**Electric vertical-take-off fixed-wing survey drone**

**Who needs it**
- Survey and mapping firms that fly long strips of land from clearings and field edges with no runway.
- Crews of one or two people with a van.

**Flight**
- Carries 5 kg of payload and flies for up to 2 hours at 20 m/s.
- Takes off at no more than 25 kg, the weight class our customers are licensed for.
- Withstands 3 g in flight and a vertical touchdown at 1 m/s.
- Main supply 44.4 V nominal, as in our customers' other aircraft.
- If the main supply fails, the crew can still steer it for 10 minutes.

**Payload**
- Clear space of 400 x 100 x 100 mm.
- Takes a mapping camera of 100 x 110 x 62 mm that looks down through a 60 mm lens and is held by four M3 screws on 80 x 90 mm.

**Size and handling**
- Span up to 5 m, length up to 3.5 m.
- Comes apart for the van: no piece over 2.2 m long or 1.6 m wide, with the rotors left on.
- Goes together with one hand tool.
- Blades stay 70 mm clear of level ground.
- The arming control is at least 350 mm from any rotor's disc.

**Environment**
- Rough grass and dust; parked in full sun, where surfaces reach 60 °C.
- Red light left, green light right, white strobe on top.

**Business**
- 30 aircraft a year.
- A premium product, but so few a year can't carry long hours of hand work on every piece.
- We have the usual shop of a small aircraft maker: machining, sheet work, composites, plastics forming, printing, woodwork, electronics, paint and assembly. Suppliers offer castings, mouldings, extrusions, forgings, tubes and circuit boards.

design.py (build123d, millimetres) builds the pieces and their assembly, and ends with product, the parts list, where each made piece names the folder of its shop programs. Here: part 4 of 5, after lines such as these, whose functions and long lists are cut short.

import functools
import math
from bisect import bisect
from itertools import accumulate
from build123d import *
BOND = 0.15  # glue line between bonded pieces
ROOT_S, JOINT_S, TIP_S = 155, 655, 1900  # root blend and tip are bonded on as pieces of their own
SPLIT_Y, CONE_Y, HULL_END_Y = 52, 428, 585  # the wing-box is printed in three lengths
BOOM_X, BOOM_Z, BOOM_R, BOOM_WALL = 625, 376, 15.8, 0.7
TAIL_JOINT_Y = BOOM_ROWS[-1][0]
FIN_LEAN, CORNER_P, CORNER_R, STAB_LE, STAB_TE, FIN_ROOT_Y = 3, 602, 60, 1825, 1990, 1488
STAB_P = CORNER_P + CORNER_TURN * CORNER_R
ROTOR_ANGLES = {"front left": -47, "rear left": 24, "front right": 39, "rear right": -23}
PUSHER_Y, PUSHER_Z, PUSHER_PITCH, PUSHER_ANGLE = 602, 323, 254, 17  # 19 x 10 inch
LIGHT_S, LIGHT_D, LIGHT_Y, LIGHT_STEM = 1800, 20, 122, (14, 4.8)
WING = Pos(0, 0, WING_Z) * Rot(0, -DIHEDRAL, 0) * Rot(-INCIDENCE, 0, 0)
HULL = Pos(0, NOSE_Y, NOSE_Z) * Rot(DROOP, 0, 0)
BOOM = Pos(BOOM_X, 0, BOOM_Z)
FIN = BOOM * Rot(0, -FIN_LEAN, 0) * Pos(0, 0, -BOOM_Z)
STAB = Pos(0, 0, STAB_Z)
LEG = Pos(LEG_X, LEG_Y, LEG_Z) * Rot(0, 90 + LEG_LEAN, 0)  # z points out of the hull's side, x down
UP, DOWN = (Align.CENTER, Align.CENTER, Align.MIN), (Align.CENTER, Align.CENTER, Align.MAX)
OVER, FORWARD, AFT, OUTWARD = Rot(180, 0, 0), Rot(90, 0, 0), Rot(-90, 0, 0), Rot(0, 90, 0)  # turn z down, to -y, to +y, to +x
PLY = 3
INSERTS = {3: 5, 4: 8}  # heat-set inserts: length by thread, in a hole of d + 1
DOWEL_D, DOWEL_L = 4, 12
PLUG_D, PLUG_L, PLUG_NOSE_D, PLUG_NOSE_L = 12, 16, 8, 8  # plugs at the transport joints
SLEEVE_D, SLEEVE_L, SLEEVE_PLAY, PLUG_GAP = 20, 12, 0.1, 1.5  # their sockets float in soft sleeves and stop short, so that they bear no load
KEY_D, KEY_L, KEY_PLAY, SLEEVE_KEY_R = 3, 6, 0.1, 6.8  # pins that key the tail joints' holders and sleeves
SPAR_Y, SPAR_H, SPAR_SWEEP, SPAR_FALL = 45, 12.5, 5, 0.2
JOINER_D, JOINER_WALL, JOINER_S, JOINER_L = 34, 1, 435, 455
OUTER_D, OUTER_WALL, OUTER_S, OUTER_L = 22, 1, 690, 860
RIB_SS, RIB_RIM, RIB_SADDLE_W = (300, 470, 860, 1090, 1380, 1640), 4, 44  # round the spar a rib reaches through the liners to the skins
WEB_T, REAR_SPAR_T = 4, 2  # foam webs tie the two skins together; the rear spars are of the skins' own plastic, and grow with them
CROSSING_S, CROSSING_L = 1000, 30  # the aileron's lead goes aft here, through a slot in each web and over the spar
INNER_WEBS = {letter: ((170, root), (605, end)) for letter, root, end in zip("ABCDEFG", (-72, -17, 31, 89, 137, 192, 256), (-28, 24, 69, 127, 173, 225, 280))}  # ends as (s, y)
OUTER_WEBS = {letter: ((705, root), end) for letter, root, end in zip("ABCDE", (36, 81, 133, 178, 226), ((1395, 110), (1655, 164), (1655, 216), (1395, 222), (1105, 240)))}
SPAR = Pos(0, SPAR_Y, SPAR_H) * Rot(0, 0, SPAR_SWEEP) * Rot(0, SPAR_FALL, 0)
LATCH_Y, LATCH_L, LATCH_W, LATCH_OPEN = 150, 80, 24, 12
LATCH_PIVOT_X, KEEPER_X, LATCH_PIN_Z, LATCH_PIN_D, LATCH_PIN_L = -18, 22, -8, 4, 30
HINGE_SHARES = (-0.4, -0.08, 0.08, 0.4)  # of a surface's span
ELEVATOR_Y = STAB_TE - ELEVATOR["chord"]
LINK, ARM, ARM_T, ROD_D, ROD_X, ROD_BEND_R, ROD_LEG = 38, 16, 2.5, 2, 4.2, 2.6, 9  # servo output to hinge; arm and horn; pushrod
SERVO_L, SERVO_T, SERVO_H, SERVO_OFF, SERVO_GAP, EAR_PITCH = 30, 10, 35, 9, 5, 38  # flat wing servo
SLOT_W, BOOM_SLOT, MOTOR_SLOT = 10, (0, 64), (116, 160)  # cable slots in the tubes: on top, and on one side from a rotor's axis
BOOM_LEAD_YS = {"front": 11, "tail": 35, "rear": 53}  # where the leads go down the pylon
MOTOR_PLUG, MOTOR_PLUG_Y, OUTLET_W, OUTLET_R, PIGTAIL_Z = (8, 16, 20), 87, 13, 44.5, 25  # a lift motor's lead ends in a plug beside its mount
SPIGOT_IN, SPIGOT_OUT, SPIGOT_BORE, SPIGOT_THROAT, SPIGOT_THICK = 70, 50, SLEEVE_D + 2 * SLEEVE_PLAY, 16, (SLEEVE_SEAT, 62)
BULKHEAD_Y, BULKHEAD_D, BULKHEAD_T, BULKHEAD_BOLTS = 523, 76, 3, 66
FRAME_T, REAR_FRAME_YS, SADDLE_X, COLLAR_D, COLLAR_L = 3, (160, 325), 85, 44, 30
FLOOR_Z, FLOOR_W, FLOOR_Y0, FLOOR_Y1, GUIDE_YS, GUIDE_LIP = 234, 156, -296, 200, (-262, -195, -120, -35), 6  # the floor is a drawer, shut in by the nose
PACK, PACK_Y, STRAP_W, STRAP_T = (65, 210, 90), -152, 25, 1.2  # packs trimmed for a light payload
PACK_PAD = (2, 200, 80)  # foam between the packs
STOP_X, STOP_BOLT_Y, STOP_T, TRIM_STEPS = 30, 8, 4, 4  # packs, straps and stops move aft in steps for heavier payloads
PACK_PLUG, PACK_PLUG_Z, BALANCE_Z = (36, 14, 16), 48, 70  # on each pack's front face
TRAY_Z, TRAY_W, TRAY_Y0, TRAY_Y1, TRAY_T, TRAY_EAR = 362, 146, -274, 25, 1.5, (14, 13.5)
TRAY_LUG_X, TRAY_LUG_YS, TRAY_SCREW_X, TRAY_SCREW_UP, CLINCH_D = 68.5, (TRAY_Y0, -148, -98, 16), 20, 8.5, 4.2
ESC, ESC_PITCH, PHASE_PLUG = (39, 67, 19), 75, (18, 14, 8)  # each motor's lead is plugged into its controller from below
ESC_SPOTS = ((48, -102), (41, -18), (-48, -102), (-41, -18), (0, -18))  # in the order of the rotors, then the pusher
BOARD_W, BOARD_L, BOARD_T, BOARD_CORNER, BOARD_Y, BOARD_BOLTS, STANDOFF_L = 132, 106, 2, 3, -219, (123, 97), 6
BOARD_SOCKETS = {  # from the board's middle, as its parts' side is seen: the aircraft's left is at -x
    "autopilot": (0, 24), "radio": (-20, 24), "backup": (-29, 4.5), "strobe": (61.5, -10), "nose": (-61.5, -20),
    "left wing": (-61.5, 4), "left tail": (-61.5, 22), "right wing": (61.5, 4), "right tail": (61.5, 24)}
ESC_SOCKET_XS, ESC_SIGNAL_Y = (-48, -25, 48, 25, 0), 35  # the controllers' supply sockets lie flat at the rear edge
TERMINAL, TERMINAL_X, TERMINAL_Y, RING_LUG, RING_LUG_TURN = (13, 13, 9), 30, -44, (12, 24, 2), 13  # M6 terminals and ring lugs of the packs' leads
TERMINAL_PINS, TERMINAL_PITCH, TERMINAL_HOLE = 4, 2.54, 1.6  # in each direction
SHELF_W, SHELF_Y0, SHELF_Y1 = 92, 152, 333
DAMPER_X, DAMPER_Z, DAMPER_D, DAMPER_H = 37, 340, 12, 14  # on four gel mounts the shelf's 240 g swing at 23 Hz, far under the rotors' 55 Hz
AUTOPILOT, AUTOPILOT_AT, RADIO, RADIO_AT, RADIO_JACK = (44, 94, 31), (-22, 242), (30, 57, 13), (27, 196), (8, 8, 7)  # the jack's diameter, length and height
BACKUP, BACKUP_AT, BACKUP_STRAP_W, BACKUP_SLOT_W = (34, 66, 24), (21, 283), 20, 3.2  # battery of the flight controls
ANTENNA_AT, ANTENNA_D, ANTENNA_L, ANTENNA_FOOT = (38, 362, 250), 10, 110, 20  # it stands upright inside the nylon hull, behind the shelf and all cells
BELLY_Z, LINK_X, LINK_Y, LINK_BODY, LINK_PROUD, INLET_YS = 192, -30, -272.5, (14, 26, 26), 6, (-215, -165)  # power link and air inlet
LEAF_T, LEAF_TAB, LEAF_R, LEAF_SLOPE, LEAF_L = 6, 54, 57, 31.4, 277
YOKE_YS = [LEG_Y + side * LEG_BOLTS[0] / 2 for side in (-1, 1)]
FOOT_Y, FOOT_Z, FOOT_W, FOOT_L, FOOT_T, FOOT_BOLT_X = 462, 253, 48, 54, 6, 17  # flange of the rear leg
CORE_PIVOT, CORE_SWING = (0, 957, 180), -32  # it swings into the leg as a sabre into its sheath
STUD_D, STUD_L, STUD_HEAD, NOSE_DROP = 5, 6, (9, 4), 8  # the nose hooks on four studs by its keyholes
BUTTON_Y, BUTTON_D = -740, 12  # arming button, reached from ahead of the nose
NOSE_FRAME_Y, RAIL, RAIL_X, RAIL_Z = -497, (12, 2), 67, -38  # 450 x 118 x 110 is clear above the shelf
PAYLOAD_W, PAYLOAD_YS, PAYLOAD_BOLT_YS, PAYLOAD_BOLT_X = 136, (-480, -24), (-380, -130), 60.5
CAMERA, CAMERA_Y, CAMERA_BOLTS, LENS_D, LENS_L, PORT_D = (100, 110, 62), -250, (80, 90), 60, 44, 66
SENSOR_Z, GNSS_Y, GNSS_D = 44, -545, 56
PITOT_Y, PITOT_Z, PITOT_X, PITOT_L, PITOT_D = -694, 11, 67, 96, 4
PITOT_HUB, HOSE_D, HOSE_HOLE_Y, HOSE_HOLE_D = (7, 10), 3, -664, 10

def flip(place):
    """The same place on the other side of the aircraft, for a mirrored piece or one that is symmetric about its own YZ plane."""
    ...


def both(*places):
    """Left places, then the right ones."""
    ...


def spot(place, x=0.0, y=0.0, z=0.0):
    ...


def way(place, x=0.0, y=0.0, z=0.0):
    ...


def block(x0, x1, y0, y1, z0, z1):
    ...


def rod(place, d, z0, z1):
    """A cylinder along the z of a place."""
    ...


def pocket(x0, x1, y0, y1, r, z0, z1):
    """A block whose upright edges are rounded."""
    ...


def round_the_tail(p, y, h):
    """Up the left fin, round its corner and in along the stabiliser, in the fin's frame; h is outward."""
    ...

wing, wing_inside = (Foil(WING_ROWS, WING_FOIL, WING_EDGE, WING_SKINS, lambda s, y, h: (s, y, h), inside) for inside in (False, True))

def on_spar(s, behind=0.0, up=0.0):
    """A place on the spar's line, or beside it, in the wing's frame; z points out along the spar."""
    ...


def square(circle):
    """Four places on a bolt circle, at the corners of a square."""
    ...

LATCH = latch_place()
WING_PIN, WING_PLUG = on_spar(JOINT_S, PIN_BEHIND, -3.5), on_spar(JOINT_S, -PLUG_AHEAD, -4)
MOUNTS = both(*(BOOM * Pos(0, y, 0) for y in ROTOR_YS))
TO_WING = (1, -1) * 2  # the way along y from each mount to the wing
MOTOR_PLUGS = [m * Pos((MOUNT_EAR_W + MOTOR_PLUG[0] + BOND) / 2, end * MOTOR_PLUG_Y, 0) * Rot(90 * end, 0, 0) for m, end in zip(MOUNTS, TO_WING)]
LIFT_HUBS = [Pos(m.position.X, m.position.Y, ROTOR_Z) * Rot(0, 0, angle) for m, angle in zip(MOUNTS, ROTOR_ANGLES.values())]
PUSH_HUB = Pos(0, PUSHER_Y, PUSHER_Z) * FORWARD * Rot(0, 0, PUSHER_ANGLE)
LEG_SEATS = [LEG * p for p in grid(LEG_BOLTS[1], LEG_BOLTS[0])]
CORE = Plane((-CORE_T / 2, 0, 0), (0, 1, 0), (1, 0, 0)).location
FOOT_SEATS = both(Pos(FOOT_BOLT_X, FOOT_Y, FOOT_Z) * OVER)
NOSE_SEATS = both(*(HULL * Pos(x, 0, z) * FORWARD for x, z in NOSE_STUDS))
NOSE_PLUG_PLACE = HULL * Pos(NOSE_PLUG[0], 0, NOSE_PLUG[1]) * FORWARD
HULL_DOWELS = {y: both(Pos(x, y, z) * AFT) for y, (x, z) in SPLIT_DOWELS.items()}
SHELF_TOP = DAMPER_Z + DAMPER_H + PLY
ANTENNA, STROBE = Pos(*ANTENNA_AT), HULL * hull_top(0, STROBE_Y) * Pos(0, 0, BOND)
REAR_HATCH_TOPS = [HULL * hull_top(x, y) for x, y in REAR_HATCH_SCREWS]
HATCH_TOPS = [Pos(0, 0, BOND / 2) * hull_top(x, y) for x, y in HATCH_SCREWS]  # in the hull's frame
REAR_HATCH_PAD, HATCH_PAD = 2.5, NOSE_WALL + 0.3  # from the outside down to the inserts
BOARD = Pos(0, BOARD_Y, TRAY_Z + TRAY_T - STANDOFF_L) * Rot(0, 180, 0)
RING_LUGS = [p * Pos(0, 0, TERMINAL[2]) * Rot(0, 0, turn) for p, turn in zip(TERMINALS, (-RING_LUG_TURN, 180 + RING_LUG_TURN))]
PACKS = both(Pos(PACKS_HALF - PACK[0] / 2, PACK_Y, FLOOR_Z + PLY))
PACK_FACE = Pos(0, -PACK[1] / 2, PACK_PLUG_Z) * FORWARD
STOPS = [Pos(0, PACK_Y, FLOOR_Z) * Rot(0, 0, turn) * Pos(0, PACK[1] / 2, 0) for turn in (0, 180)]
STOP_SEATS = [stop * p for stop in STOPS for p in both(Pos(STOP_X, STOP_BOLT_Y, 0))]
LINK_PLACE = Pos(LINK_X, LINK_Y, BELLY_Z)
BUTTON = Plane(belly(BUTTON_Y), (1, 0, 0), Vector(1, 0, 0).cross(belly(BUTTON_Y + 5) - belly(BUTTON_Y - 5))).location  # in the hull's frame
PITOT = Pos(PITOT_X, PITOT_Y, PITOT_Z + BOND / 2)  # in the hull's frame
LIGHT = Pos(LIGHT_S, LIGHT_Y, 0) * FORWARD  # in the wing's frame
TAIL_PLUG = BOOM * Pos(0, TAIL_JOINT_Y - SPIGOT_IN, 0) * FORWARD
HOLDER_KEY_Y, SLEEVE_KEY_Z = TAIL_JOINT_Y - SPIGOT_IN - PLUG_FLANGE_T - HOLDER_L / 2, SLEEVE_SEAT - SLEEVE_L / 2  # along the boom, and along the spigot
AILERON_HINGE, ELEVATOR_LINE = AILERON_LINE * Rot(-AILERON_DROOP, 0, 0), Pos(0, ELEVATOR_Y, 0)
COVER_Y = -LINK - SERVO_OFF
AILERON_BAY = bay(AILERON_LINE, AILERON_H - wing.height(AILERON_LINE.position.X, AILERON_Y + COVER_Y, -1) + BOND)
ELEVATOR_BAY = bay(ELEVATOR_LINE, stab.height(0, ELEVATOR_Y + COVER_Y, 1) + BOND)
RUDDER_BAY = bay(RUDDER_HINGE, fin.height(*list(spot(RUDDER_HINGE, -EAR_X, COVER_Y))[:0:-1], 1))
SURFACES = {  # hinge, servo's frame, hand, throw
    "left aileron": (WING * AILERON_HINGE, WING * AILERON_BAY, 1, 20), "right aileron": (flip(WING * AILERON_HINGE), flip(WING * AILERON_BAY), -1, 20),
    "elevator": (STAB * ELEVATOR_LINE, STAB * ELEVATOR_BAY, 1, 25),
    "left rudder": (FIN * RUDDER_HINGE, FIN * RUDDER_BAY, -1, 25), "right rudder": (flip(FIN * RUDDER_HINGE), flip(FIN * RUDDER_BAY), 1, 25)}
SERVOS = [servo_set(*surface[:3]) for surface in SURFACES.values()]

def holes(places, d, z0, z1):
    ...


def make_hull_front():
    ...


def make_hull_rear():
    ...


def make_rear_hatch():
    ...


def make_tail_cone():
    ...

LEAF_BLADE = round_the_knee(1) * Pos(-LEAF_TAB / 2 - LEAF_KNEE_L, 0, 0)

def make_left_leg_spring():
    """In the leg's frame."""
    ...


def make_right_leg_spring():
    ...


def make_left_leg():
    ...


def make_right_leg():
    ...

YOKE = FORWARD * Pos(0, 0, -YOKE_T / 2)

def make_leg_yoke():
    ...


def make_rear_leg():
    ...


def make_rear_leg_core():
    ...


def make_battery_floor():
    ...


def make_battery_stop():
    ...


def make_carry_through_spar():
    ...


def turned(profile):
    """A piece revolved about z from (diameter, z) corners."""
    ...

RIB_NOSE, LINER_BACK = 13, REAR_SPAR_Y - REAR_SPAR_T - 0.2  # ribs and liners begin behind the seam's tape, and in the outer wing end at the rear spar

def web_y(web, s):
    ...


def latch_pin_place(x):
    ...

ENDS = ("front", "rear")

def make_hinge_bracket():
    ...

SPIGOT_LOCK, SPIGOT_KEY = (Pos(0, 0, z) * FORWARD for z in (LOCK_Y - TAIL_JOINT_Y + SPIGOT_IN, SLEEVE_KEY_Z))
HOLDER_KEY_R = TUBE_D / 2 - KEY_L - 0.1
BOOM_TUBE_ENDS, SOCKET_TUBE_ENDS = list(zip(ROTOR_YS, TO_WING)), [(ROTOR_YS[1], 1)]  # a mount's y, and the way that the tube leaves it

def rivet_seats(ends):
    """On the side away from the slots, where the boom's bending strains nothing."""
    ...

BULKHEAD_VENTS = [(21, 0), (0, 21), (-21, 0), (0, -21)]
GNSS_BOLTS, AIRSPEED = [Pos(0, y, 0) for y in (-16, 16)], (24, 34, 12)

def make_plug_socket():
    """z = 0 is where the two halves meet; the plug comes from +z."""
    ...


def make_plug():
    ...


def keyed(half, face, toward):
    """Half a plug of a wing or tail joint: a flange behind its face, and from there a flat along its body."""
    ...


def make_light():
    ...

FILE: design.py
def make_battery():
    with BuildPart() as pack:
        Box(*PACK, align=UP)
        fillet(pack.edges(), 3)
        add([PACK_FACE * pack_plug_nose(), Pos(0, 0, BALANCE_Z - PACK_PLUG_Z) * PACK_FACE * block(-10, 10, -3, 3, -7, 1)], mode=Mode.SUBTRACT)  # power and balance sockets
    return pack.part


def make_pack_pad():
    with BuildPart() as pad:
        Box(*PACK_PAD)
    return pad.part


def pack_plug_nose(grip=0.0):
    """grip: how far the plug's sprung contacts press into the socket on each side."""
    return pocket(-15 - grip, 15 + grip, -5 - grip, 5 + grip, 4 + grip, -10, 1)


def make_pack_plug():
    wide, deep, high = PACK_PLUG
    with BuildPart() as plug:
        add([pocket(-wide / 2, wide / 2, -high / 2, high / 2, 2, 0, deep), pack_plug_nose(0.02)])
    return plug.part


def make_board_terminal():
    with BuildPart() as terminal:
        Box(*TERMINAL, align=UP)
        with GridLocations(TERMINAL_PITCH, TERMINAL_PITCH, TERMINAL_PINS, TERMINAL_PINS):
            Box(1.05, 1.05, BOARD_T + 1, align=DOWN)
        add(rod(Pos(), 6, 1, 20), mode=Mode.SUBTRACT)
    return terminal.part


def make_ring_lug():
    """z = 0 lies on the terminal; the barrel points along x."""
    wide, long, thick = RING_LUG
    with BuildPart() as lug:
        with BuildSketch():
            with Locations((4, 0)):
                SlotCenterToCenter(8, wide)
            Circle(3.2, mode=Mode.SUBTRACT)
        extrude(amount=thick)
        add(rod(Pos(0, 0, PACK_LEAD_D / 2 + 0.25) * OUTWARD, PACK_LEAD_D + 0.5, 9, long))
    return lug.part


def strap(across, high, wide):
    """Round what stands so far across and so high on a board, and under that board."""
    with BuildPart() as loop:
        with BuildSketch(Plane.XZ):
            with Locations((0, (high - PLY) / 2)):
                RectangleRounded(across + 0.2 + 2 * STRAP_T, high + PLY + 2 * STRAP_T, 1.4)
                Rectangle(across + 0.2, high + PLY, mode=Mode.SUBTRACT)
        extrude(amount=wide / 2, both=True)
    return loop.part


def make_link_socket():
    """z = 0 lies in the belly; a catch stands on each side of its mouth."""
    wide, long, high = LINK_BODY
    with BuildPart() as socket:
        add([block(-wide / 2, wide / 2, -long / 2, long / 2, -LINK_PROUD, high), block(-wide / 2 - 1, wide / 2 + 1, -5, 5, -LINK_PROUD, 2 - LINK_PROUD)])
        add(block(1.5 - wide / 2, wide / 2 - 1.5, 1.5 - long / 2, long / 2 - 1.5, -LINK_PROUD - 1, 10), mode=Mode.SUBTRACT)
    return socket.part


def make_power_link():
    """Its grip stands clear of the belly; squeezing the two latches frees it."""
    wide, long, _ = LINK_BODY
    with BuildPart() as key:
        with BuildSketch(Plane.XZ):
            with Locations((wide / 2, -LINK_PROUD)):
                Polygon((-1, -7), (1.1, -7), (1.1, 2.1), (0.1, 2.1), (1.1, 4.5), (2.6, 4.5), (2.6, -8), (4, -18), (2.5, -18), (1.1, -10), (-1, -10), align=None)
            mirror(about=Plane.YZ)
        extrude(amount=5, both=True)
        add([block(-wide / 2, wide / 2, -long / 2, long / 2, -LINK_PROUD - 24, -LINK_PROUD), block(1.5 - wide / 2, wide / 2 - 1.5, 1.5 - long / 2, long / 2 - 1.5, -LINK_PROUD, 9.8)])
    return key.part


def make_arming_button():
    return turned([(0, -2.5), (8, -2.5), (8, -1.5), (BUTTON_D + 3, -1.5), (BUTTON_D + 3, 0), (BUTTON_D, 0), (BUTTON_D, 20), (0, 20)])


def make_pitot_probe():
    """z = 0 is the hub's shoulder, and the tip points to +z; four static holes lie behind the tip."""
    hub, long = PITOT_HUB
    with BuildPart() as probe:
        add(turned([(0, -long), (hub, -long), (hub, 0), (PITOT_D, 0), (PITOT_D, PITOT_L - 3), (PITOT_D - 2, PITOT_L), (1.2, PITOT_L), (1.2, PITOT_L - 6), (0, PITOT_L - 6)]))
        add(holes([Pos(0, side * (HOSE_D / 2 + 0.2), 0) for side in (-1, 1)], 2, -long - 6, 0))
        add(holes([Rot(0, 0, 90 * k) * Pos(0, 0, PITOT_L - 24) * OUTWARD for k in range(4)], 0.8, 1, 3), mode=Mode.SUBTRACT)
    return probe.part


def make_damper():
    return turned([(0, -5), (3, -5), (3, 0), (DAMPER_D, 0), (DAMPER_D, 2), (DAMPER_D - 4, DAMPER_H / 2), (DAMPER_D, DAMPER_H - 2), (DAMPER_D, DAMPER_H), (3, DAMPER_H),
                   (3, DAMPER_H - 4), (0, DAMPER_H - 4)])


def screw(d, length, head_d, head_h, key, dome=False):
    with BuildPart() as piece:
        add(turned([(0, -length), (0.77 * d, -length), (d, -length + 0.12 * d), (d, 0), (head_d, 0),
                    *([(head_d, 0.15 * head_h), (0.85 * head_d, 0.55 * head_h), (0.5 * head_d, head_h)] if dome else [(head_d, 0.9 * head_h), (0.9 * head_d, head_h)]), (0, head_h)]))
        with BuildSketch(Plane.XY.offset(head_h)):
            RegularPolygon(key / 2, 6, major_radius=False)
        extrude(amount=-0.55 * head_h, mode=Mode.SUBTRACT)
    return piece.part


def cap_screw(d, length):
    return screw(d, length, {3: 5.5, 4: 7}[d], d, {3: 2.5, 4: 3}[d])


def button_screw(d, length):
    return screw(d, length, {3: 5.7, 4: 7.6, 6: 10.5}[d], 0.55 * d, {3: 2, 4: 2.5, 6: 4}[d], dome=True)


def make_nose_stud():
    """A shoulder screw; z = 0 is the face of its shoulder."""
    head, high = STUD_HEAD
    with BuildPart() as stud:
        add(turned([(0, -8), (3.2, -8), (4, -7.6), (4, 0), (STUD_D, 0), (STUD_D, STUD_L), (head, STUD_L), (head, STUD_L + high - 0.4), (head - 0.8, STUD_L + high), (0, STUD_L + high)]))
        with BuildSketch(Plane.XY.offset(STUD_L + high)):
            RegularPolygon(1.25, 6, major_radius=False)
        extrude(amount=-2, mode=Mode.SUBTRACT)
    return stud.part


def tapping_screw(d, length):
    head, high = 1.9 * d, 0.83 * d
    with BuildPart() as piece:
        add(turned([(0, -length), (0.2 * d, -length), (d, 0.8 * d - length), (d, 0), (head, 0), (head, 0.58 * high), (0.66 * head, high), (0, high)]))
        with Locations((0, 0, high)):
            with PolarLocations(0, 2, 0, 180):
                Box(0.9 * d, 0.5, 0.9 * d, mode=Mode.SUBTRACT)
    return piece.part


def lock_nut():
    with BuildPart() as nut:
        with BuildSketch():
            RegularPolygon(2.75, 6, major_radius=False)
        extrude(amount=2.4)
        Cylinder(2.5, 4, align=UP)
        Cylinder(1.5, 4, align=UP, mode=Mode.SUBTRACT)
    return nut.part


def clinch_nut():
    return turned([(3, -0.9), (CLINCH_D, -0.9), (CLINCH_D, 0), (6.3, 0), (6.3, 1.5), (3, 1.5)])


def insert(d):
    return turned([(d, -INSERTS[d]), (d + 1, -INSERTS[d]), (d + 1, 0), (d, 0)])


def dowel(d, length):
    return turned([(0, 0), (0.8 * d, 0), (d, 0.1 * d), (d, length - 0.1 * d), (0.8 * d, length), (0, length)])


# ---------------------------------------------------------------- assembly
ABOVE, BELOW = Pos(0, 0, BOND / 2), Pos(0, 0, -BOND / 2)  # the two skins of a shell, a glue line apart
WINGS, BOOMS, FINS = both(WING), both(BOOM), both(FIN)
AILERON_HINGES, ELEVATOR_HINGE = both(WING * AILERON_HINGE), STAB * ELEVATOR_LINE
LATCHES, KEEPERS, PIVOTS = both(WING * LATCH), both(WING * latch_pin_place(KEEPER_X)), both(WING * latch_pin_place(LATCH_PIVOT_X))
WING_PLUGS, TAIL_PLUGS = both(WING * WING_PLUG), both(TAIL_PLUG)
SPIGOTS = both(BOOM * Pos(0, TAIL_JOINT_Y - SPIGOT_IN, 0) * AFT)
RIVETS = [boom * p for boom in BOOMS for p in rivet_seats(BOOM_TUBE_ENDS + SOCKET_TUBE_ENDS)]
KEY_PINS = [*(boom * Pos(0, HOLDER_KEY_Y, HOLDER_KEY_R) for boom in BOOMS), *(p * SPIGOT_KEY * Pos(0, 0, SLEEVE_KEY_R) for p in SPIGOTS)]
POD_SIDES = [boom * turn for boom in BOOMS for turn in (Rot(), Rot(0, 180, 0))]
FLOOR, PAYLOAD = Pos(0, 0, FLOOR_Z + PLY), HULL * Pos(0, 0, RAIL_Z)
SHELF_SEATS = both(*(PAYLOAD * Pos(PAYLOAD_BOLT_X, y, 0) for y in PAYLOAD_BOLT_YS))


def rib_places(s, thick=PLY):
    return [place * Plane((x, 0, 0), (0, 1, 0), (1, 0, 0)).location for place, x in zip(WINGS, (s - thick, -s))]


def web_places(web):
    (s0, y0), (s1, y1) = web
    return [place * Plane((hand * s0, y0, 0), (hand * (s1 - s0), y1 - y0, 0), (y1 - y0, hand * (s0 - s1), 0)).location * Pos(0, 0, -WEB_T / 2) for place, hand in zip(WINGS, (1, -1))]


def along_hinges(lines, xs):
    return [line * Pos(x, 0, 0) for line in lines for x in xs]


def hinge_xs(flap):
    return [share * flap["span"] for share in HINGE_SHARES]


def tape_xs(flap):
    return [side * flap["span"] * sum(HINGE_SHARES[-2:]) / 2 for side in (-1, 1)]


def end_xs(flap):
    return [side * (flap["span"] / 2 - 2) for side in (-1, 1)]


def flap_skins(lines):
    return [line * turn * ABOVE for line in lines for turn in (Rot(0, 180, 0), Rot())]


def on_bolts(places, circle):
    return [place * p for place in places for p in square(circle)]


def bell_place(hub, drive):
    return hub * Pos(0, 0, drive["hub_t"] / 2 + drive["spacer"] + drive["h"]) * OVER


def plate_place(hub, drive):
    return hub * Pos(0, 0, -drive["hub_t"] / 2) * OVER


def out(places, z):
    return [place * Pos(0, 0, z) for place in places]


def xyz(v):
    return [round(c, 4) for c in v]


def copies(name, first, count=1):
    return [f"{name}-{k}" for k in range(first, first + count)]


def share(name, k, count):
    """The k-th set of so many copies."""
    return copies(name, (k - 1) * count + 1, count)


def made(material, finish, *names, **more):
    return {name: {"folder": name.lower().replace(" ", "_").replace("-", "_"), "material": material, "finish": finish, **more} for name in names}


def bought(name, finish, grams, **more):
    return {"bought": name, "finish": finish, "grams": grams, **more}


def tapped(places, d, z0, z1):
    return [{"male": False, "d": d, "pitch": {3: 0.5, 4: 0.7, 6: 1}[d], "from": xyz(spot(p, z=z0)), "to": xyz(spot(p, z=z1))} for p in places]


def motor_pieces(name, title, drive, grams):
    """Base, windings, bell and two bearings of one bought motor."""
    return {f"{name} base": bought(title, "black aluminium", grams[0], threads=tapped(square(drive["bolts"]), drive["screw"], 0, drive["base"])),
            f"{name} windings": bought(title, "copper", grams[1]), f"{name} bearing": bought(title, "steel", grams[2]),
            f"{name} bell": bought(title, "black aluminium", grams[3], threads=tapped(square(drive["hub_bolts"]), drive["hub_screw"], drive["h"], drive["h"] - 7.5))}


def left_and_right(*names):
    return [f"{side} {name}" for name in names for side in ("Left", "Right")]


def joined(how, piece, *others):
    return [[piece, other, how] for other in others]


def put(names, direction=None, travel=40):
    return {"put": [names] if isinstance(names, str) else names, **({"from": xyz(direction), "travel": travel} if direction is not None else {})}


def led(names, *moves):
    """A step whose copies leave by several straight moves."""
    return {"put": [names] if isinstance(names, str) else names, "path": [xyz(move) for move in moves]}


def each(names, places, travel=30):
    """One step a copy, each along the z of its own place."""
    return [put(name, way(place, z=1), travel) for name, place in zip(names, places)]


def group(name, *steps):
    return {"group": name, "steps": list(steps)}


X, Y, Z = Vector(1, 0, 0), Vector(0, 1, 0), Vector(0, 0, 1)
SIDES = ((1, "Left", 1), (2, "Right", -1))  # number of the copies, name and hand


def lift_motor(k):
    return [f"Lift motor base-{k}", f"Lift motor windings-{k}", *share("Lift motor bearing", k, 2), f"Lift motor bell-{k}"]


ROTOR_COPIES = ["Clockwise rotor-1", "Anticlockwise rotor-1", "Anticlockwise rotor-2", "Clockwise rotor-2"]


def rotor_parts(k):
    return [f"Rotor spacer-{k}", ROTOR_COPIES[k - 1], f"Rotor plate-{k}", *share("Rotor screw", k, 4)]


def flap_parts(name, k):
    return [*share(f"{name} skin", k, 2), *share(f"{name} end rib", k, 2), *share(f"{name} hinge rib", k, 4), f"{name} horn rib-{k}", *share(f"{name} tape", k, 2)]


def servo_mount(k):
    return [f"Servo case-{k}", f"Servo cover-{k}", *share("Servo screw", k, 2)]


def webs(k, outer):
    return [f"Outer web {letter}-{k}" for letter in OUTER_WEBS] if outer else [f"Inner web {letter}-{k}" for letter in INNER_WEBS]


def outer_wing(k, side):
    return [*(f"{side} {name}-1" for name in ("outer upper skin", "outer lower skin", "outer upper liner", "outer lower liner", "outer tape", "root rib", "wing tip", "servo frame", "light housing", "light")),
            *(f"{name}-{k}" for name in ("Wing joiner", "Outer spar", "Tip spar", "Tip spar bush", "Rear spar", "Incidence pin", "Keeper pin", "Wing plug", "Aileron wire")),
            *(f"Wing rib {letter}-{k}" for letter in "CDEF"), *webs(k, True), *share("Spar bush", k, 2), *share("Hinge bracket", k, 4), *servo_mount(k)]


# ---------------------------------------------------------------- what is bonded and pressed
def flap_joins(name, k, brackets, spar):
    lower, upper, *ribs = flap_parts(name, k)
    return [*joined("glue", lower, upper, *ribs), *joined("glue", upper, *ribs), *joined("glue", spar, *brackets), *joined("glue", f"{name} wire-{k}", *brackets)]


def side_joins(k, side):
    own, one = lambda name: f"{side} {name}-1", lambda name: f"{name}-{k}"
    inner_ribs, outer_ribs = [one("Wing rib A"), one("Wing rib B"), own("joint rib")], [one(f"Wing rib {letter}") for letter in "CDEF"]
    mounts, bushes, hangers, rivets = [one("Front motor mount"), one("Rear motor mount")], share("Spar bush", k, 2), share("Boom hanger", k, 2), share("Boom rivet", k, 6)
    plate, rims = one("Rib plate"), [share("Front pod rim", k, 2), share("Rear pod rim", k, 2)]
    return [*joined("glue", "Carry-through spar-1", *inner_ribs, plate), *joined("glue", own("inner upper skin"), own("inner lower skin")),
            *(j for half in ("inner upper", "inner lower") for j in (
                *joined("glue", own(f"{half} skin"), "Hull front-1", "Hull rear-1", own("inner tape"), own(f"{half} liner"), *inner_ribs, plate),
                *joined("glue", own(f"{half} liner"), *inner_ribs[:2], *webs(k, False)))),
            *joined("glue", plate, own("joint rib"), *share("Hanger pin", k, 2), *share("Grommet", k, 4)),
            *joined("glue", own("joint rib"), one("Latch pin"), one("Plug sleeve"), *hangers, *share("Hanger pin", k, 2)), *joined("glue", one("Plug sleeve"), one("Wing socket")),
            *joined("glue", one("Wing joiner"), own("root rib"), *bushes), *joined("glue", one("Outer spar"), *bushes, one("Tip spar bush")),
            *joined("glue", one("Tip spar"), one("Tip spar bush")), *joined("glue", own("leg spring"), own("leg")),
            *joined("glue", own("root rib"), one("Keeper pin"), one("Incidence pin"), one("Wing plug")),
            *(j for half in ("outer upper", "outer lower") for j in (
                *joined("glue", own(f"{half} skin"), *map(own, ("root rib", "wing tip", "servo frame", "light housing", "outer tape", f"{half} liner")), one("Rear spar"), *outer_ribs),
                *joined("glue", own(f"{half} liner"), *outer_ribs, *webs(k, True)))),
            *joined("glue", own("outer upper skin"), own("outer lower skin")), *joined("glue", own("light housing"), own("light")),
            *flap_joins("Aileron", k, share("Hinge bracket", k, 4), one("Rear spar")),
            *joined("glue", one("Boom tube"), *mounts, *hangers), *joined("glue", one("Tail socket"), mounts[1], one("Socket holder"), one("Key pin")),
            *(j for mount, pair in zip(mounts, rims) for rim in pair for j in joined("glue", rim, mount, one("Boom upper skin"), one("Boom lower skin"))),
            *([mount, socket, "glue"] for mount, socket in zip(mounts, share("Motor socket", k, 2))),
            *joined("stake", one("Boom tube"), *rivets[:4]), *joined("stake", one("Tail socket"), *rivets[4:]),
            *joined("glue", one("Socket holder"), one("Tail plug")), *joined("glue", one("Boom upper skin"), one("Boom lower skin"), own("pylon")),
            *(j for skin in ("Boom upper skin", "Boom lower skin") for j in joined("glue", one(skin), one("Boom tube"), one("Tail socket"), *hangers)),
            *joined("glue", one("Tail spigot"), one("Tail boom"), f"Plug sleeve-{2 + k}", f"Key pin-{2 + k}"), *joined("glue", f"Plug sleeve-{2 + k}", one("Spigot socket")),
            *joined("glue", own("fin foot"), one("Tail boom"), own("fin"), one("Rudder wire")),
            *joined("glue", own("fin"), "Stabiliser upper skin-1", "Stabiliser lower skin-1"),
            *joined("glue", own("payload rail"), "Nose ring-1", "Nose frame-1"), *joined("press", own("payload rail"), *share("Rail nut", k, 2))]


def all_joins():
    stab_inside = [*copies("Stabiliser rib", 1, 2), "Stabiliser rear spar-1", "Elevator servo frame-1", "Stabiliser tape-1"]
    nose_tapes = left_and_right("nose tape-1")
    return [*joined("glue", "Hull front-1", "Hull rear-1", "Carry-through spar-1", *copies("Leg yoke", 1, 2), *copies("Hull dowel", 1, 2), "Nose socket-1", "Link socket-1", "Strobe-1"),
            *joined("glue", "Hull rear-1", "Tail cone-1", "Carry-through spar-1", "Antenna-1", *copies("Hull dowel", 1, 4)), *joined("glue", "Tail cone-1", *copies("Hull dowel", 3, 2)),
            *joined("glue", "Rear leg-1", "Rear leg core-1"), *joined("solder", "Power board-1", *copies("Board terminal", 1, 2)),
            *([f"Battery-{k}", f"Pack plug-{k}", "press"] for k in (1, 2)), *joined("glue", "Battery-1", "Pack pad-1"),
            *([f"Motor controller-{k}", f"Phase plug-{k}", "press"] for k in range(1, 6)), *joined("tie", "Backup strap-1", "Backup battery-1"),
            *joined("press", "Hull front-1", *copies("Nose insert", 1, 4), *copies("Tray insert", 1, 2)),  # all brass inserts are knurled and melted in
            *joined("press", "Hull rear-1", *copies("Rear hatch insert", 1, 4), *copies("Damper insert", 1, 4)),
            *joined("press", "Tail cone-1", *copies("Bulkhead insert", 1, 4), *copies("Foot insert", 1, 2)),
            *joined("press", "Power tray-1", *copies("Standoff", 1, 4), *copies("Clinch nut", 1, 10)),  # clinched, as are the rails' nuts
            *(j for strap in copies("Battery strap", 1, 2) for j in joined("tie", strap, *copies("Battery", 1, 2))),  # each strap is threaded through two slots of the floor
            *(j for k, side, _ in SIDES for j in side_joins(k, side)),
            *joined("glue", "Stabiliser lower skin-1", "Stabiliser upper skin-1", *stab_inside), *joined("glue", "Stabiliser upper skin-1", *stab_inside),
            *joined("glue", "Stabiliser spar-1", "Left fin-1"), *flap_joins("Elevator", 1, share("Hinge bracket", 3, 4), "Stabiliser rear spar-1"),
            *(j for k in range(1, 6) for j in joined("press", f"Pushrod-{k}", *share("Rod clip", k, 2))),
            *joined("glue", "Nose lower skin-1", "Nose upper skin-1", "Nose ring-1", "Nose frame-1", *nose_tapes), *joined("press", "Nose ring-1", "Nose insert-5"),
            *joined("glue", "Nose lower skin-1", "Arming button-1"),  # the arming button is held by its own nut
            *joined("glue", "Nose upper skin-1", "Nose ring-1", "Nose frame-1", "Front hatch lip-1", "Rear hatch lip-1", "Pitot fairing-1", *nose_tapes),
            *joined("glue", "Pitot fairing-1", "Pitot probe-1"),
            *joined("press", "Rear hatch lip-1", *copies("Nose hatch insert", 1, 3)), *joined("press", "Front hatch lip-1", *copies("Nose hatch insert", 4, 3))]


# ---------------------------------------------------------------- axes
def hinge(name, on, at, axis, **more):
    return {"name": name, "type": "hinge", "on": on, "moves": name, "at": xyz(at), "axis": xyz(axis), **more}

def all_joints():
    joints = [hinge(f"{name} rotor", "frame", hub.position, Z * (-1 if copy.startswith("Clockwise") else 1)) for name, hub, copy in zip(ROTOR_ANGLES, LIFT_HUBS, ROTOR_COPIES)]
    joints.append(hinge("pusher", "frame", PUSH_HUB.position, -Y))
    for k, side, hand in SIDES:
        wing_name, latch = f"{side.lower()} wing", f"{side.lower()} latch"
        joints += [hinge(latch, "frame", PIVOTS[k - 1].position, way(PIVOTS[k - 1], z=-hand), range=[0, LATCH_OPEN]),
                   {"name": wing_name, "type": "slide", "on": "frame", "moves": wing_name, "at": xyz(both(WING * on_spar(JOINT_S))[k - 1].position),
                    "axis": xyz(way(WING_PLUGS[k - 1], z=1)), "range": [0, JOINT_S - JOINER_S + 10], "comes_out": True, "after": {latch: LATCH_OPEN},
                    "holds_by": [f"Latch lever-{k}", f"Keeper pin-{k}"]}]
    for (name, (line, _, _, throw)), servo in zip(SURFACES.items(), SERVOS):
        on, axis = name.replace("aileron", "wing") if "aileron" in name else "frame", way(line, 1)
        joints += [hinge(f"{name} servo", on, servo["output"], axis, range=[-throw, throw]), hinge(f"{name} rod", f"{name} servo", servo["arm_eye"], axis),
                   hinge(name, on, line.position, axis)]
    return joints


# ---------------------------------------------------------------- order of assembly
def flap_steps(name, k, line, brackets):
    lower, upper, *ribs = flap_parts(name, k)
    return [put(lower), put(ribs, way(line, z=1)), put(brackets, way(line, y=-1)), put(f"{name} wire-{k}", way(line, 1), 1200), put(upper, way(line, z=1))]


def servo_steps(k):
    down, side = SERVOS[k - 1]["down"], SERVOS[k - 1]["side"]
    return [put([f"Servo case-{k}", f"Servo arm-{k}"], down), put(f"Servo cover-{k}", down), put(share("Servo screw", k, 2), down),
            led(f"Pushrod-{k}", side * ROD_LEG, down * 30), led(share("Rod clip", k, 2), side * -6, down * 30)]


def wing_box_steps():
    return [group("hull front", put("Hull front-1"), put(copies("Leg yoke", 1, 2), X, 220), put(copies("Nose insert", 1, 4), way(NOSE_SEATS[0], z=1)),
                  put(copies("Tray insert", 1, 2), -Y, 60), put(["Nose socket-1", "Nose plug-1"], way(NOSE_SEATS[0], z=1)), put(copies("Hull dowel", 1, 2), Y),
                  put(["Link socket-1", "Power link-1"], -Z, 50), put("Strobe-1", way(STROBE, z=1))),
            group("hull rear", put("Hull rear-1"), *each(copies("Rear hatch insert", 1, 4), REAR_HATCH_TOPS), put(copies("Damper insert", 1, 4), Z, 100), put(copies("Hull dowel", 3, 2), Y),
                  put("Antenna-1", Z, 160)),
            group("pusher drive", put("Pusher bulkhead-1"), put(["Pusher motor base-1", "Pusher motor windings-1", *copies("Pusher motor bearing", 1, 2), "Pusher motor bell-1"], Y, 80),
                  put(copies("Pusher motor screw", 1, 4), -Y)),
            group("tail cone", put("Tail cone-1"), put(copies("Bulkhead insert", 1, 4), -Y, 120), put(copies("Foot insert", 1, 2), -Z), put("@pusher drive", -Y, 180),
                  put(copies("Bulkhead screw", 1, 4), -Y, 120)),
            put("@hull front"), put("Carry-through spar-1", Y, 80), put("@hull rear", Y, 100), put("@tail cone", Y)]


def side_steps(k, side, hand):
    own, one = lambda name: f"{side} {name}-1", lambda name: f"{name}-{k}"
    frame, plug, latch, mounts = WINGS[k - 1], WING_PLUGS[k - 1], LATCHES[k - 1], [one("Front motor mount"), one("Rear motor mount")]
    up, aft, along = way(frame, z=1), way(frame, y=1), way(plug, z=1)
    return [*(group(f"{side} {length} {half}", put(own(f"{length} {half} skin")), put(own(f"{length} {half} liner"), up * inward, 70))
              for length in ("inner", "outer") for half, inward in (("lower", 1), ("upper", -1))),
            group(f"{side} joint", put(own("joint rib")), put(one("Plug sleeve"), along), put(one("Wing socket"), along)),
            group(f"{side} plate", put(one("Rib plate")), put(share("Grommet", k, 4), way(frame, -hand))),
            put(one("Wing rib A"), along, 400), put(one("Wing rib B"), along, 230), put(f"@{side} plate", along, 80), put(f"@{side} joint", along, 80), put(f"@{side} inner lower", -up),
            group(f"{side} tail plug", put(one("Socket holder")), put(one("Tail plug"), Y)),
            group(f"{side} boom", put(one("Boom tube")), put(f"Boom hanger-{2 * k - 1}", -Y, 520), put(f"Boom hanger-{2 * k}", Y, 440), put(mounts[0], -Y, 80), put(mounts[1], Y, 80),
                  put(one("Tail socket"), Y, 80), put(share("Boom rivet", k, 6), -X), put(one("Key pin"), Z), put(f"@{side} tail plug", Y, 150),
                  *(put([f"Motor socket-{m}", f"Motor plug-{m}"], X) for m in (2 * k - 1, 2 * k)),
                  *(put([f"Front pod rim-{m}", f"Rear pod rim-{m}"], aside, 70) for m, aside in ((2 * k - 1, X), (2 * k, -X))),
                  put(one("Boom lower skin"), -Z, 60), put(one("Boom upper skin"), Z, 70), put(own("pylon"), Z, 50),
                  *(step for m in (2 * k - 1, 2 * k) for step in (put(lift_motor(m), -Z, 70), put(share("Lift motor screw", m, 4), Z)))),
            put(f"@{side} boom", -Z, 60), put(share("Hanger pin", k, 2), X * hand, 60),
            group(f"{side} spar", put(one("Outer spar")), put(f"Spar bush-{2 * k}", -along, 220), put(f"Spar bush-{2 * k - 1}", -along), put(one("Wing joiner"), -along, 240),
                  put(one("Wing rib C"), along, 850), put(one("Wing rib D"), along, 620), put(one("Wing rib E"), along, 330),
                  put(one("Tip spar bush"), along, 80), put(one("Tip spar"), along, 80), put(one("Wing rib F"), along, 330)),
            group(f"{side} root", put(own("root rib")), put([one("Incidence pin"), one("Wing plug")], -along), led(one("Keeper pin"), way(latch, y=LATCH_PIN_L + 2), along * 70)),
            group(f"{side} aileron", *flap_steps("Aileron", k, AILERON_HINGES[k - 1], share("Hinge bracket", k, 4))),
            group(f"{side} wing", put(f"@{side} spar"), put(f"@{side} root", -along, 300), put(own("wing tip"), along, 70), put(f"@{side} outer lower", -up),
                  put([one("Rear spar"), own("servo frame"), own("outer tape"), *webs(k, True)], up, 60),
                  put(f"@{side} aileron", aft, 100), put(f"@{side} outer upper", up, 70), put(own("light housing"), -aft, 70),
                  put(own("light"), -aft), *servo_steps(k)),
            put(f"@{side} wing", along, 260), put(one("Latch spring"), way(latch, z=1)), put(one("Latch lever"), way(latch, z=1)),  # the latch is fitted to its own wing
            led(one("Latch pin"), way(latch, y=LATCH_PIN_L + 2), along * -70, up * 60),
            put([*webs(k, False), own("inner tape")], up, 70), put(f"@{side} inner upper", up, 70)]


def tail_steps():
    steps = [group("stabiliser frame", put("Stabiliser spar-1"), put("Stabiliser rib-1", X, 340), put("Stabiliser rib-2", -X, 340)),
             group("elevator", *flap_steps("Elevator", 1, ELEVATOR_HINGE, share("Hinge bracket", 3, 4)))]
    for k, side, _ in SIDES:
        line = SURFACES[f"{side.lower()} rudder"][0]
        up = way(line, 1) * math.copysign(1, way(line, 1).Z)
        steps += [group(f"{side} tail boom", put(f"Tail spigot-{k}"), put(f"Key pin-{2 + k}", Z), put(f"Plug sleeve-{2 + k}", -Y), put(f"Spigot socket-{k}", -Y), put(f"Tail boom-{k}", Y, 70)),
                  group(f"{side} fin", put(f"{side} fin foot-1"), put(f"Rudder wire-{k}", up, 200), put(f"{side} rudder-1", up, 330), put(f"{side} fin-1", up, 260), *servo_steps(3 + k))]
    return [*steps, group("tail", put("Stabiliser lower skin-1"), put("@stabiliser frame", Z), put(["Stabiliser rear spar-1", "Elevator servo frame-1", "Stabiliser tape-1"], Z),
                          put("@elevator", Y, 70), put("Stabiliser upper skin-1", Z), *servo_steps(3), put("@Left fin", X, 60), put("@Right fin", -X, 60))]


def equipment_steps():
    legs = [step for (_, side, hand), place in zip(SIDES, both(LEG)) for step in (
        group(f"{side} front leg", put(f"{side} leg-1"), put(f"{side} leg spring-1", way(both(LEG * LEAF_BLADE)[hand < 0], -hand), LEAF_L + 20)), put(f"@{side} front leg", way(place, z=1)))]
    return [*legs, *each(copies("Leg screw", 1, 8), both(*LEG_SEATS)),
            group("rear leg", put("Rear leg-1"), {**put("Rear leg core-1", Z), "turn": {"at": list(CORE_PIVOT), "axis": xyz(X), "angle": CORE_SWING}}),
            put("@rear leg", -Z), put(copies("Foot screw", 1, 2), -Z),
            group("power", put("Power tray-1"), put(copies("Clinch nut", 1, 10) + copies("Standoff", 1, 4), Z), put(["Power board-1", *copies("Motor controller", 1, 5)], -Z),
                  put(copies("Board screw", 1, 4) + copies("Controller screw", 1, 10), -Z), *(put(copies(name, 1, 2), -Z) for name in ("Board terminal", "Ring lug", "Terminal screw"))),
            put("@power", -Y, 360), put(copies("Tray screw", 1, 2), -Y, 60), led(copies("Phase plug", 1, 5), -Z * 30, -Y * 340),
            group("drawer", put("Battery floor-1"), put(copies("Battery stop", 1, 2), Z), put(copies("Stop screw", 1, 4), Z), put(copies("Stop nut", 1, 4), -Z),
                  put("Battery-1", Z), put("Pack pad-1", -X), put("Battery-2", Z), {"put": copies("Battery strap", 1, 2), "in_place": "tied"}),
            put("@drawer", -Y, FLOOR_Y1 - FLOOR_Y0 + 20), put(copies("Pack plug", 1, 2), -Y, 70), put(copies("Nose stud", 1, 4), way(NOSE_SEATS[0], z=1)),
            put(copies("Damper", 1, 4), Z, 100),
            group("avionics", put("Avionics shelf-1"), put(["Autopilot-1", "Radio-1"], Z), put(copies("Avionics screw", 1, 4), -Z),
                  put("Backup battery-1", Z), {"put": ["Backup strap-1"], "in_place": "tied"}),
            put("@avionics", Z, 90), put(copies("Damper screw", 1, 4), Z, 80)]


def nose_steps():
    up, aft = way(HULL, z=1), way(HULL, y=1)
    return [group("nose frame", put("Nose frame-1"), put("Satellite receiver-1", up), put(copies("Receiver screw", 1, 2), -up), put("Airspeed sensor-1", -aft, 90),
                  put(copies("Sensor screw", 1, 2), aft)),
            group("payload", put("Payload shelf-1"), put("Camera-1", up, 60), put(copies("Camera screw", 1, 4), -up)),
            group("pitot", put("Pitot fairing-1"), put("Pitot probe-1", aft, 200)), group("nose ring", put("Nose ring-1"), put("Nose insert-5", -up)),
            group("nose top", put("Nose upper skin-1"), put("Front hatch lip-1", -up, 110), put("Rear hatch lip-1", -up, 110), *each(copies("Nose hatch insert", 1, 6), [HULL * p for p in HATCH_TOPS]),
                  put("@pitot", X)),
            *(group(f"{side} rail", put(f"{side} payload rail-1"), put(share("Rail nut", k, 2), -up)) for k, side, _ in SIDES),
            group("nose", put("Nose lower skin-1"), put("Arming button-1", way(HULL * BUTTON, z=-1)), put(left_and_right("nose tape-1"), up), put("@nose frame", up, 90),
                  put("@Left rail", aft, 520), put("@Right rail", aft, 520), put("@nose ring", aft),
                  led("@payload", up * 10, aft * 520), put(copies("Shelf screw", 1, 4), up, 160), put("@nose top", up, 120)),
            led("@nose", up * NOSE_DROP, -aft * 50), put("Nose screw-1", -up)]


def final_steps():
    steps = [put("Nose hatch-1", way(HULL, z=1)), *each(copies("Nose hatch screw", 1, 6), [HULL * p for p in HATCH_TOPS]),
             put("Rear hatch-1", Z), *each(copies("Rear hatch screw", 1, 4), REAR_HATCH_TOPS), put("@Left tail boom", Y, 100), put("@Right tail boom", Y, 100),
             put(copies("Lock screw", 1, 2), Z), put("@tail", Y, 80)]  # the tail is bonded to its booms while these are locked in their sockets, so that both screws line up
    for k in range(1, 5):
        spacer, rotor, plate, *screws = rotor_parts(k)
        steps += [put(spacer, -Z), put(rotor, -Z), put(plate, -Z), put(screws, -Z, 75)]
    return [*steps, put("Pusher spacer-1", Y), put("Pusher propeller-1", Y), put("Pusher plate-1", Y), put(copies("Pusher screw", 1, 4), Y, 50)]


# ---------------------------------------------------------------- harness
# Each lead is drawn as one round cable without its small plugs, ties, slack, and the braided sleeve that it wears in ribs and slots
PACK_LEAD_D, SUPPLY_LEAD_D, PHASE_LEAD_D, PIGTAIL_T, TRUNK_D, BRANCH_D, SIGNAL_D = 8, 6, 7, 3.5, 4, 3, 2  # a motor's pigtail and the autopilot's lead are flat
ESC_LEAD_Z, ESC_BOTTOM = TRAY_Z - 11, TRAY_Z - ESC[2]
PHASE_LEAD_Z, PUSHER_LEAD_X = ESC_BOTTOM - PHASE_PLUG[2] / 2, -62  # the pusher's lead keeps to the side away from the antenna
BY_THE_WALL = 90  # the leads pass the battery drawer here; it is drawn out once the two pack plugs are pulled
UNDER_BOARD = 23  # a small plug and its lead's bend
LANES = {"wing": ("A", "B", 0.3), "front": ("A", "B", 0.65), "tail": ("B", "C", 0.25), "rear": ("B", "C", 0.62)}  # between two inner webs, and the share of the way across


def lead(d, finish, body, corners):
    """A cable through corners, each rounded to a little over three diameters."""
    corners = [Vector(c) for c in corners]
    ways = [(b - a).normalized() for a, b in zip(corners, corners[1:])]
    through = [(corners[0], ways[0])]
    for corner, before, after in zip(corners[1:], ways, ways[1:]):
        back = max(3.2 * d * math.tan(math.radians(before.get_angle(after) / 2)), d)
        through += [(corner - before * back, before), (corner + after * back, after)]
    return {"d": d, "finish": f"{finish} rubber", "through": [[body, xyz(p), xyz(v)] for p, v in (*through, (corners[-1], ways[-1]))]}


def handed(hand, *points):
    """Points of the left side, or for hand -1 their twins on the right."""
    return [Vector(hand * Vector(p).X, Vector(p).Y, Vector(p).Z) for p in points]


def from_board(x, y, drop=UNDER_BOARD):
    """Out of a socket on the power board and straight down."""
    return [spot(BOARD, x, y, BOARD_T + 1), spot(BOARD, x, y, BOARD_T + drop)]


def power_leads():
    plug = lambda pack, side: spot(pack * PACK_FACE, side * PACK_PLUG[0] / 2, 0, PACK_PLUG[1] / 2)
    lug = lambda k: [spot(RING_LUGS[k], x, 0, PACK_LEAD_D / 2 + 0.25) for x in (RING_LUG[1] + 38, RING_LUG[1])]
    link = lambda pole: [spot(LINK_PLACE, x, pole * 4.5, LINK_BODY[2] - 6) for x in (-BY_THE_WALL - LINK_X, -LINK_BODY[0] / 2)]
    (left, right), z = PACKS, FLOOR_Z + PLY + PACK_PLUG_Z
    leads = [lead(PACK_LEAD_D, "red", "frame", [plug(right, -1), (-BY_THE_WALL, LINK_Y + 4.5, z), *link(1)]), lead(PACK_LEAD_D, "red", "frame", [*link(-1)[::-1], *lug(0)]),
             lead(PACK_LEAD_D, "red", "frame", [plug(right, 1), plug(left, -1)]), lead(PACK_LEAD_D, "black", "frame", [plug(left, 1), (BY_THE_WALL, LINK_Y, z), *lug(1)])]
    for socket_x, (x, y) in zip(ESC_SOCKET_XS, ESC_SPOTS):
        signal, inboard = from_board(socket_x + 1, ESC_SIGNAL_Y, 20), x - math.copysign(5, x)
        leads += [lead(SUPPLY_LEAD_D, "red", "frame", [(-socket_x, BOARD_Y + BOARD_L / 2 - 8, ESC_LEAD_Z), (-socket_x, y - ESC[1] / 2, ESC_LEAD_Z)]),
                  lead(SIGNAL_D, "white", "frame", [*signal, (inboard, y - 24, signal[1].Z), (inboard, y - 24, ESC_BOTTOM)])]
    vent, level = PUSHER_Z + BULKHEAD_VENTS[3][1], DAMPER_Z + 4
    return [*leads, lead(PHASE_LEAD_D, "black", "frame", [(0, ESC_SPOTS[4][1] + PHASE_PLUG[1] / 2, PHASE_LEAD_Z), (0, SPLIT_Y + 20, PHASE_LEAD_Z), (PUSHER_LEAD_X, 135, level),
                                                          (PUSHER_LEAD_X, 365, level), (-35, CONE_Y, 318), (0, 480, vent), (0, BULKHEAD_Y + 3, vent)])]


def backup_leads():
    """From the backup battery to the power link's two small poles, and from those to the board."""
    x, y = BACKUP_AT[0] - BACKUP[0] / 2 + 4, LINK_Y + LINK_BODY[1] / 2
    high, low, across = SHELF_TOP + BACKUP[2] - 6, BELLY_Z + LINK_BODY[2] - 6, y + 12
    socket, below = from_board(*BOARD_SOCKETS["backup"])
    return [lead(BRANCH_D, "red", "frame", [(x, BACKUP_AT[1] - BACKUP[1] / 2, high), (x, 150, high), (x, 100, below.Z), (-76, 80, below.Z), (-76, 20, 322), (-76, -215, 322), (-BY_THE_WALL, across, 305),
                                            (-BY_THE_WALL, across, low), (LINK_X - 3, across, low), (LINK_X - 3, y, low)]),
            lead(BRANCH_D, "red", "frame", [(LINK_X + 3, y, low), (LINK_X + 3, across, low), (BY_THE_WALL, across, low), (BY_THE_WALL, across, below.Z), below, socket])]


def inner_wing_lane(name, h):
    front, rear, share = LANES[name]
    across = lambda s: web_y(INNER_WEBS[front], s) * (1 - share) + web_y(INNER_WEBS[rear], s) * share
    return [spot(WING, s, across(s), h) for s in (ROOT_S + 5, RIB_SS[1] + 30)]


def down_the_pylon(y, z=0):
    return [(BOOM_X - 60, y, BOOM_Z + 50), (BOOM_X, y, BOOM_Z + 52), (BOOM_X, y, BOOM_Z + z)]


def motor_leads(m):
    """From its controller to the plug of lift motor m, and that motor's own pigtail."""
    hand, k = (1, 1, -1, -1)[m], m % 2
    (x, y), plug = ESC_SPOTS[k], MOTOR_PLUGS[m]
    near = lambda x, distance, z: spot(MOUNTS[m], x, TO_WING[m] * distance, z)
    turn, diagonal = y + PHASE_PLUG[1] / 2 + 23, OUTLET_R / math.sqrt(2)
    inboard = handed(hand, (x, y + PHASE_PLUG[1] / 2, PHASE_LEAD_Z), (x, turn, PHASE_LEAD_Z), (x + 34, turn, PHASE_LEAD_Z), spot(WING, 112, turn + (8, -4)[k], 4), *inner_wing_lane(ENDS[k], 4),
                     *down_the_pylon(BOOM_LEAD_YS[ENDS[k]]))
    return [lead(PHASE_LEAD_D, "black", "frame", [*inboard, near(0, MOTOR_SLOT[1] - 2, 0), spot(plug, z=-MOTOR_PLUG[2] - 15), spot(plug, z=-MOTOR_PLUG[2])]),
            lead(PIGTAIL_T, "black", "frame", [spot(plug, z=MOTOR_PLUG[2]), spot(plug, z=MOTOR_PLUG[2] + 10), near(40, 40, PIGTAIL_Z), near(diagonal, diagonal, PIGTAIL_Z)])]


def side_leads(k, side, hand):
    wing_body, rear = f"{side.lower()} wing", lambda x, y, z: spot(MOUNTS[2 * k - 1], x, y, z)
    middle = lambda s, y: spot(WING, s, y, wing.middle(s, y))
    ahead = lambda s, more=0: middle(s, wing.edges(s)[0] + RIB_NOSE + 21 + more)
    plug = lambda z, y=0: spot(WING * WING_PLUG, 0, y, z)
    servo_end = lambda frame, hand, more: spot(frame, -hand * (SERVO_GAP + SERVO_H + more), COVER_Y)
    up_the_fin = lambda x: [spot(TAIL_PLUG, x, 0, -PLUG_L), spot(FIN, x, FIN_ROOT_Y + 100, BOOM_Z)]

    def up_the_wall(name):
        socket, below = from_board(*BOARD_SOCKETS[f"{side.lower()} {name}"])
        return [socket, below, *handed(hand, (BY_THE_WALL, below.Y, below.Z), (BY_THE_WALL - 2, below.Y, 378))]

    leads = [lead(TRUNK_D, "black", "frame", [*up_the_wall("wing"), *handed(hand, spot(WING, 135, -165, 2), spot(WING, 140, -70, 18), *inner_wing_lane("wing", 18), plug(-70), plug(-PLUG_L))]),
             lead(TRUNK_D, "black", "frame", [*up_the_wall("tail"), *handed(hand, spot(WING, 120, -150, 8), spot(WING, 130, -20, 22), *inner_wing_lane("tail", 20),
                                                                              *down_the_pylon(BOOM_LEAD_YS["tail"], -9)),
                                              rear(4, -205, -8), rear(7, -164, 0), rear(27, -134, 1), rear(33, -100, 8), rear(54, -35, 8), rear(54, 35, 8), rear(26, 112, 3), rear(3, 146, 0),
                                              spot(TAIL_PLUGS[k - 1], z=PLUG_L)])]
    runs = [(wing_body, [plug(PLUG_L, -2), plug(50, -2), *(ahead(s) for s in RIB_SS[2:]), middle(LIGHT_S - 40, LIGHT_Y + 62), spot(WING * LIGHT, z=-48), spot(WING * LIGHT, z=-LIGHT_STEM[1])]),
            (wing_body, [plug(PLUG_L, 2), plug(50, 2), ahead(RIB_SS[2], 16), ahead(CROSSING_S, 24), middle(CROSSING_S, web_y(OUTER_WEBS["B"], CROSSING_S) - 14),
                         *(spot(WING * SPAR, CROSSING_S / math.cos(math.radians(SPAR_SWEEP)), y, OUTER_D / 2 + 2.5) for y in (-9, 9)), middle(CROSSING_S, web_y(OUTER_WEBS["C"], CROSSING_S) + 14),
                         middle(CROSSING_S, 252), middle(RIB_SS[3] + 16, 252), servo_end(WING * AILERON_BAY, 1, 14), servo_end(WING * AILERON_BAY, 1, 0)]),
            ("frame", [*up_the_fin(2), servo_end(FIN * RUDDER_BAY, -1, 80), servo_end(FIN * RUDDER_BAY, -1, 0)])]
    if hand < 0:
        runs.append(("frame", [*up_the_fin(-2), *(spot(FIN, *round_the_tail(p, y, 0)) for p, y in ((470, 1675), (590, 1775), (625, 1825), (655, 1862), (680, 1885), (STAB_P + 10, 1895))),
                               spot(STAB, 120, ELEVATOR_Y + COVER_Y), spot(STAB, SERVO_GAP + SERVO_H, ELEVATOR_Y + COVER_Y, spot(ELEVATOR_BAY, 0, COVER_Y).Z)]))
    return [*motor_leads(2 * k - 2), *motor_leads(2 * k - 1), *leads, *(lead(BRANCH_D, "black", body, handed(hand, *corners)) for body, corners in runs)]


def avionics_leads():
    x, y = AUTOPILOT_AT
    nose, sockets = lambda *points: [spot(HULL, *p) for p in points], SHELF_TOP + 18
    from_plug = lambda dx, dy=0: [spot(NOSE_PLUG_PLACE, dx, dy, z) for z in (PLUG_L, 45 - dx)]
    along_the_bay = lambda dx, dz=0: nose((78 + dx, -95, -70 + dz), (78 + dx, -140, -15 + dz), (78 + dx, -330, -15 + dz), (64 + dx, NOSE_FRAME_Y - 3, 10 + dz))  # under the left rail and up outside it
    pilot, radio, to_nose, strobe = (from_board(*BOARD_SOCKETS[name]) for name in ("autopilot", "radio", "nose", "strobe"))
    (rx, ry), radio_top, over = RADIO_AT, SHELF_TOP + RADIO[2], SHELF_TOP + 30
    jack, past = Vector(rx, ry + RADIO[1] / 2 + RADIO_JACK[1], SHELF_TOP + RADIO_JACK[2]), SHELF_W / 2 + 10
    hose = lambda z: [*(spot(HULL * PITOT, *p, z) for p in ((0, PITOT_HUB[1] + 6), (0, PITOT_HUB[1] + 12), (-30, 75))), *nose((0, -560, 2 * z), (0, NOSE_FRAME_Y - FRAME_T - AIRSPEED[2], 2 * z))]
    return [lead(SIGNAL_D, "grey", "frame", [*pilot, (-14, -120, pilot[1].Z), (-14, 85, 332), (x, 160, over), (x, y - 31, over), (x, y - 31, sockets)]),
            lead(BRANCH_D, "red", "frame", [*radio, (rx, 85, 334), (rx, 150, over - 4), (rx, ry - 15, over - 4), (rx, ry - 15, radio_top)]),
            lead(BRANCH_D, "grey", "frame", [(x + 13, y - 31, sockets), (x + 13, y - 31, over), (rx, y - 31, over), (rx, y - 31, radio_top)]),
            lead(BRANCH_D, "black", "frame", [jack, jack + (0, 11, 0), (past, jack.Y + 11, jack.Z), (past, jack.Y + 11, ANTENNA_AT[2] + 6), spot(ANTENNA, 0, -40, 6),
                                              spot(ANTENNA, 0, -ANTENNA_D / 2, 6)]),  # coaxial
            lead(SIGNAL_D, "white", "frame", [*strobe, (-BY_THE_WALL, strobe[1].Y, strobe[1].Z), (2 - BY_THE_WALL, strobe[1].Y, 378), spot(STROBE, z=-22), spot(STROBE, z=-LIGHT_STEM[1])]),
            lead(TRUNK_D, "grey", "frame", [*to_nose, (BY_THE_WALL, to_nose[1].Y, to_nose[1].Z), (BY_THE_WALL, -225, 220), spot(NOSE_PLUG_PLACE, z=-55), spot(NOSE_PLUG_PLACE, z=-PLUG_L)]),
            lead(BRANCH_D, "grey", "frame", [*from_plug(-3), *nose((13, -110, -20), (0, -160, 0), (0, CAMERA_Y + CAMERA[1] / 2, 0))]),
            lead(BRANCH_D, "grey", "frame", [*from_plug(0), *along_the_bay(-2), *nose((34, NOSE_FRAME_Y - 16, 4), (AIRSPEED[0] / 2, NOSE_FRAME_Y - 10, 0))]),
            lead(BRANCH_D, "grey", "frame", [*from_plug(3), *along_the_bay(2), *nose((48, GNSS_Y, SENSOR_Z + 6), (GNSS_D / 2, GNSS_Y, SENSOR_Z + 6))]),
            lead(SIGNAL_D, "grey", "frame", [*from_plug(0, -3), *along_the_bay(4, -8), *nose((40, -600, -12)), spot(HULL * BUTTON, z=36), spot(HULL * BUTTON, z=20)]),
            *(lead(HOSE_D, "clear", "frame", hose(side * (HOSE_D / 2 + 0.2))) for side in (-1, 1))]  # pitot and static hoses


if __name__ == "__main__":
    m3x6, m3x8, m4x8, m4x12 = button_screw(3, 6), button_screw(3, 8), button_screw(4, 8), button_screw(4, 12)
    insert3, insert4, short_dowel, latch_pin = insert(3), insert(4), dowel(DOWEL_D, DOWEL_L), dowel(LATCH_PIN_D, LATCH_PIN_L)
    socket, plug, light, bracket = keyed(make_plug_socket(), -PLUG_GAP, -1), keyed(make_plug(), 0, 1), make_light(), make_hinge_bracket()
    assembly = Compound(children=[
        Pos() * make_hull_front(),  # Hull front-1
        Pos() * make_hull_rear(),  # Hull rear-1
        Pos() * make_tail_cone(),  # Tail cone-1
        Pos() * make_rear_hatch(),  # Rear hatch-1
        Pos() * make_carry_through_spar(),  # Carry-through spar-1
        *[p * Pos(0, 0, -DOWEL_L / 2) * short_dowel for places in HULL_DOWELS.values() for p in places],  # Hull dowel
        STROBE * light,  # Strobe-1
        *[p * insert3 for p in out(REAR_HATCH_TOPS, -REAR_HATCH_PAD)],  # Rear hatch insert
        *[p * m3x6 for p in out(REAR_HATCH_TOPS, -0.5)],  # Rear hatch screw
        Pos() * make_left_leg(),  # Left leg-1
        Pos() * make_right_leg(),  # Right leg-1
        LEG * make_left_leg_spring(),  # Left leg spring-1
        flip(LEG) * make_right_leg_spring(),  # Right leg spring-1
        *[Pos(0, y, 0) * YOKE * make_leg_yoke() for y in YOKE_YS],  # Leg yoke
        *[p * m4x12 for p in out(both(*LEG_SEATS), LEAF_T)],  # Leg screw
        Pos() * make_rear_leg(),  # Rear leg-1
        CORE * make_rear_leg_core(),  # Rear leg core-1
        *[p * insert4 for p in FOOT_SEATS],  # Foot insert
        *[p * m4x12 for p in out(FOOT_SEATS, FOOT_T)],  # Foot screw
        Pos(0, 0, FLOOR_Z) * make_battery_floor(),  # Battery floor-1
        *[p * make_battery_stop() for p in out(STOPS, PLY)],  # Battery stop
        *[p * button_screw(3, 12) for p in out(STOP_SEATS, PLY + STOP_T)],  # Stop screw
        *[p * OVER * lock_nut() for p in STOP_SEATS],  # Stop nut
        *[p * make_battery() for p in PACKS],  # Battery
        FLOOR * Pos(0, PACK_Y, PACK[2] / 2) * make_pack_pad(),  # Pack pad-1
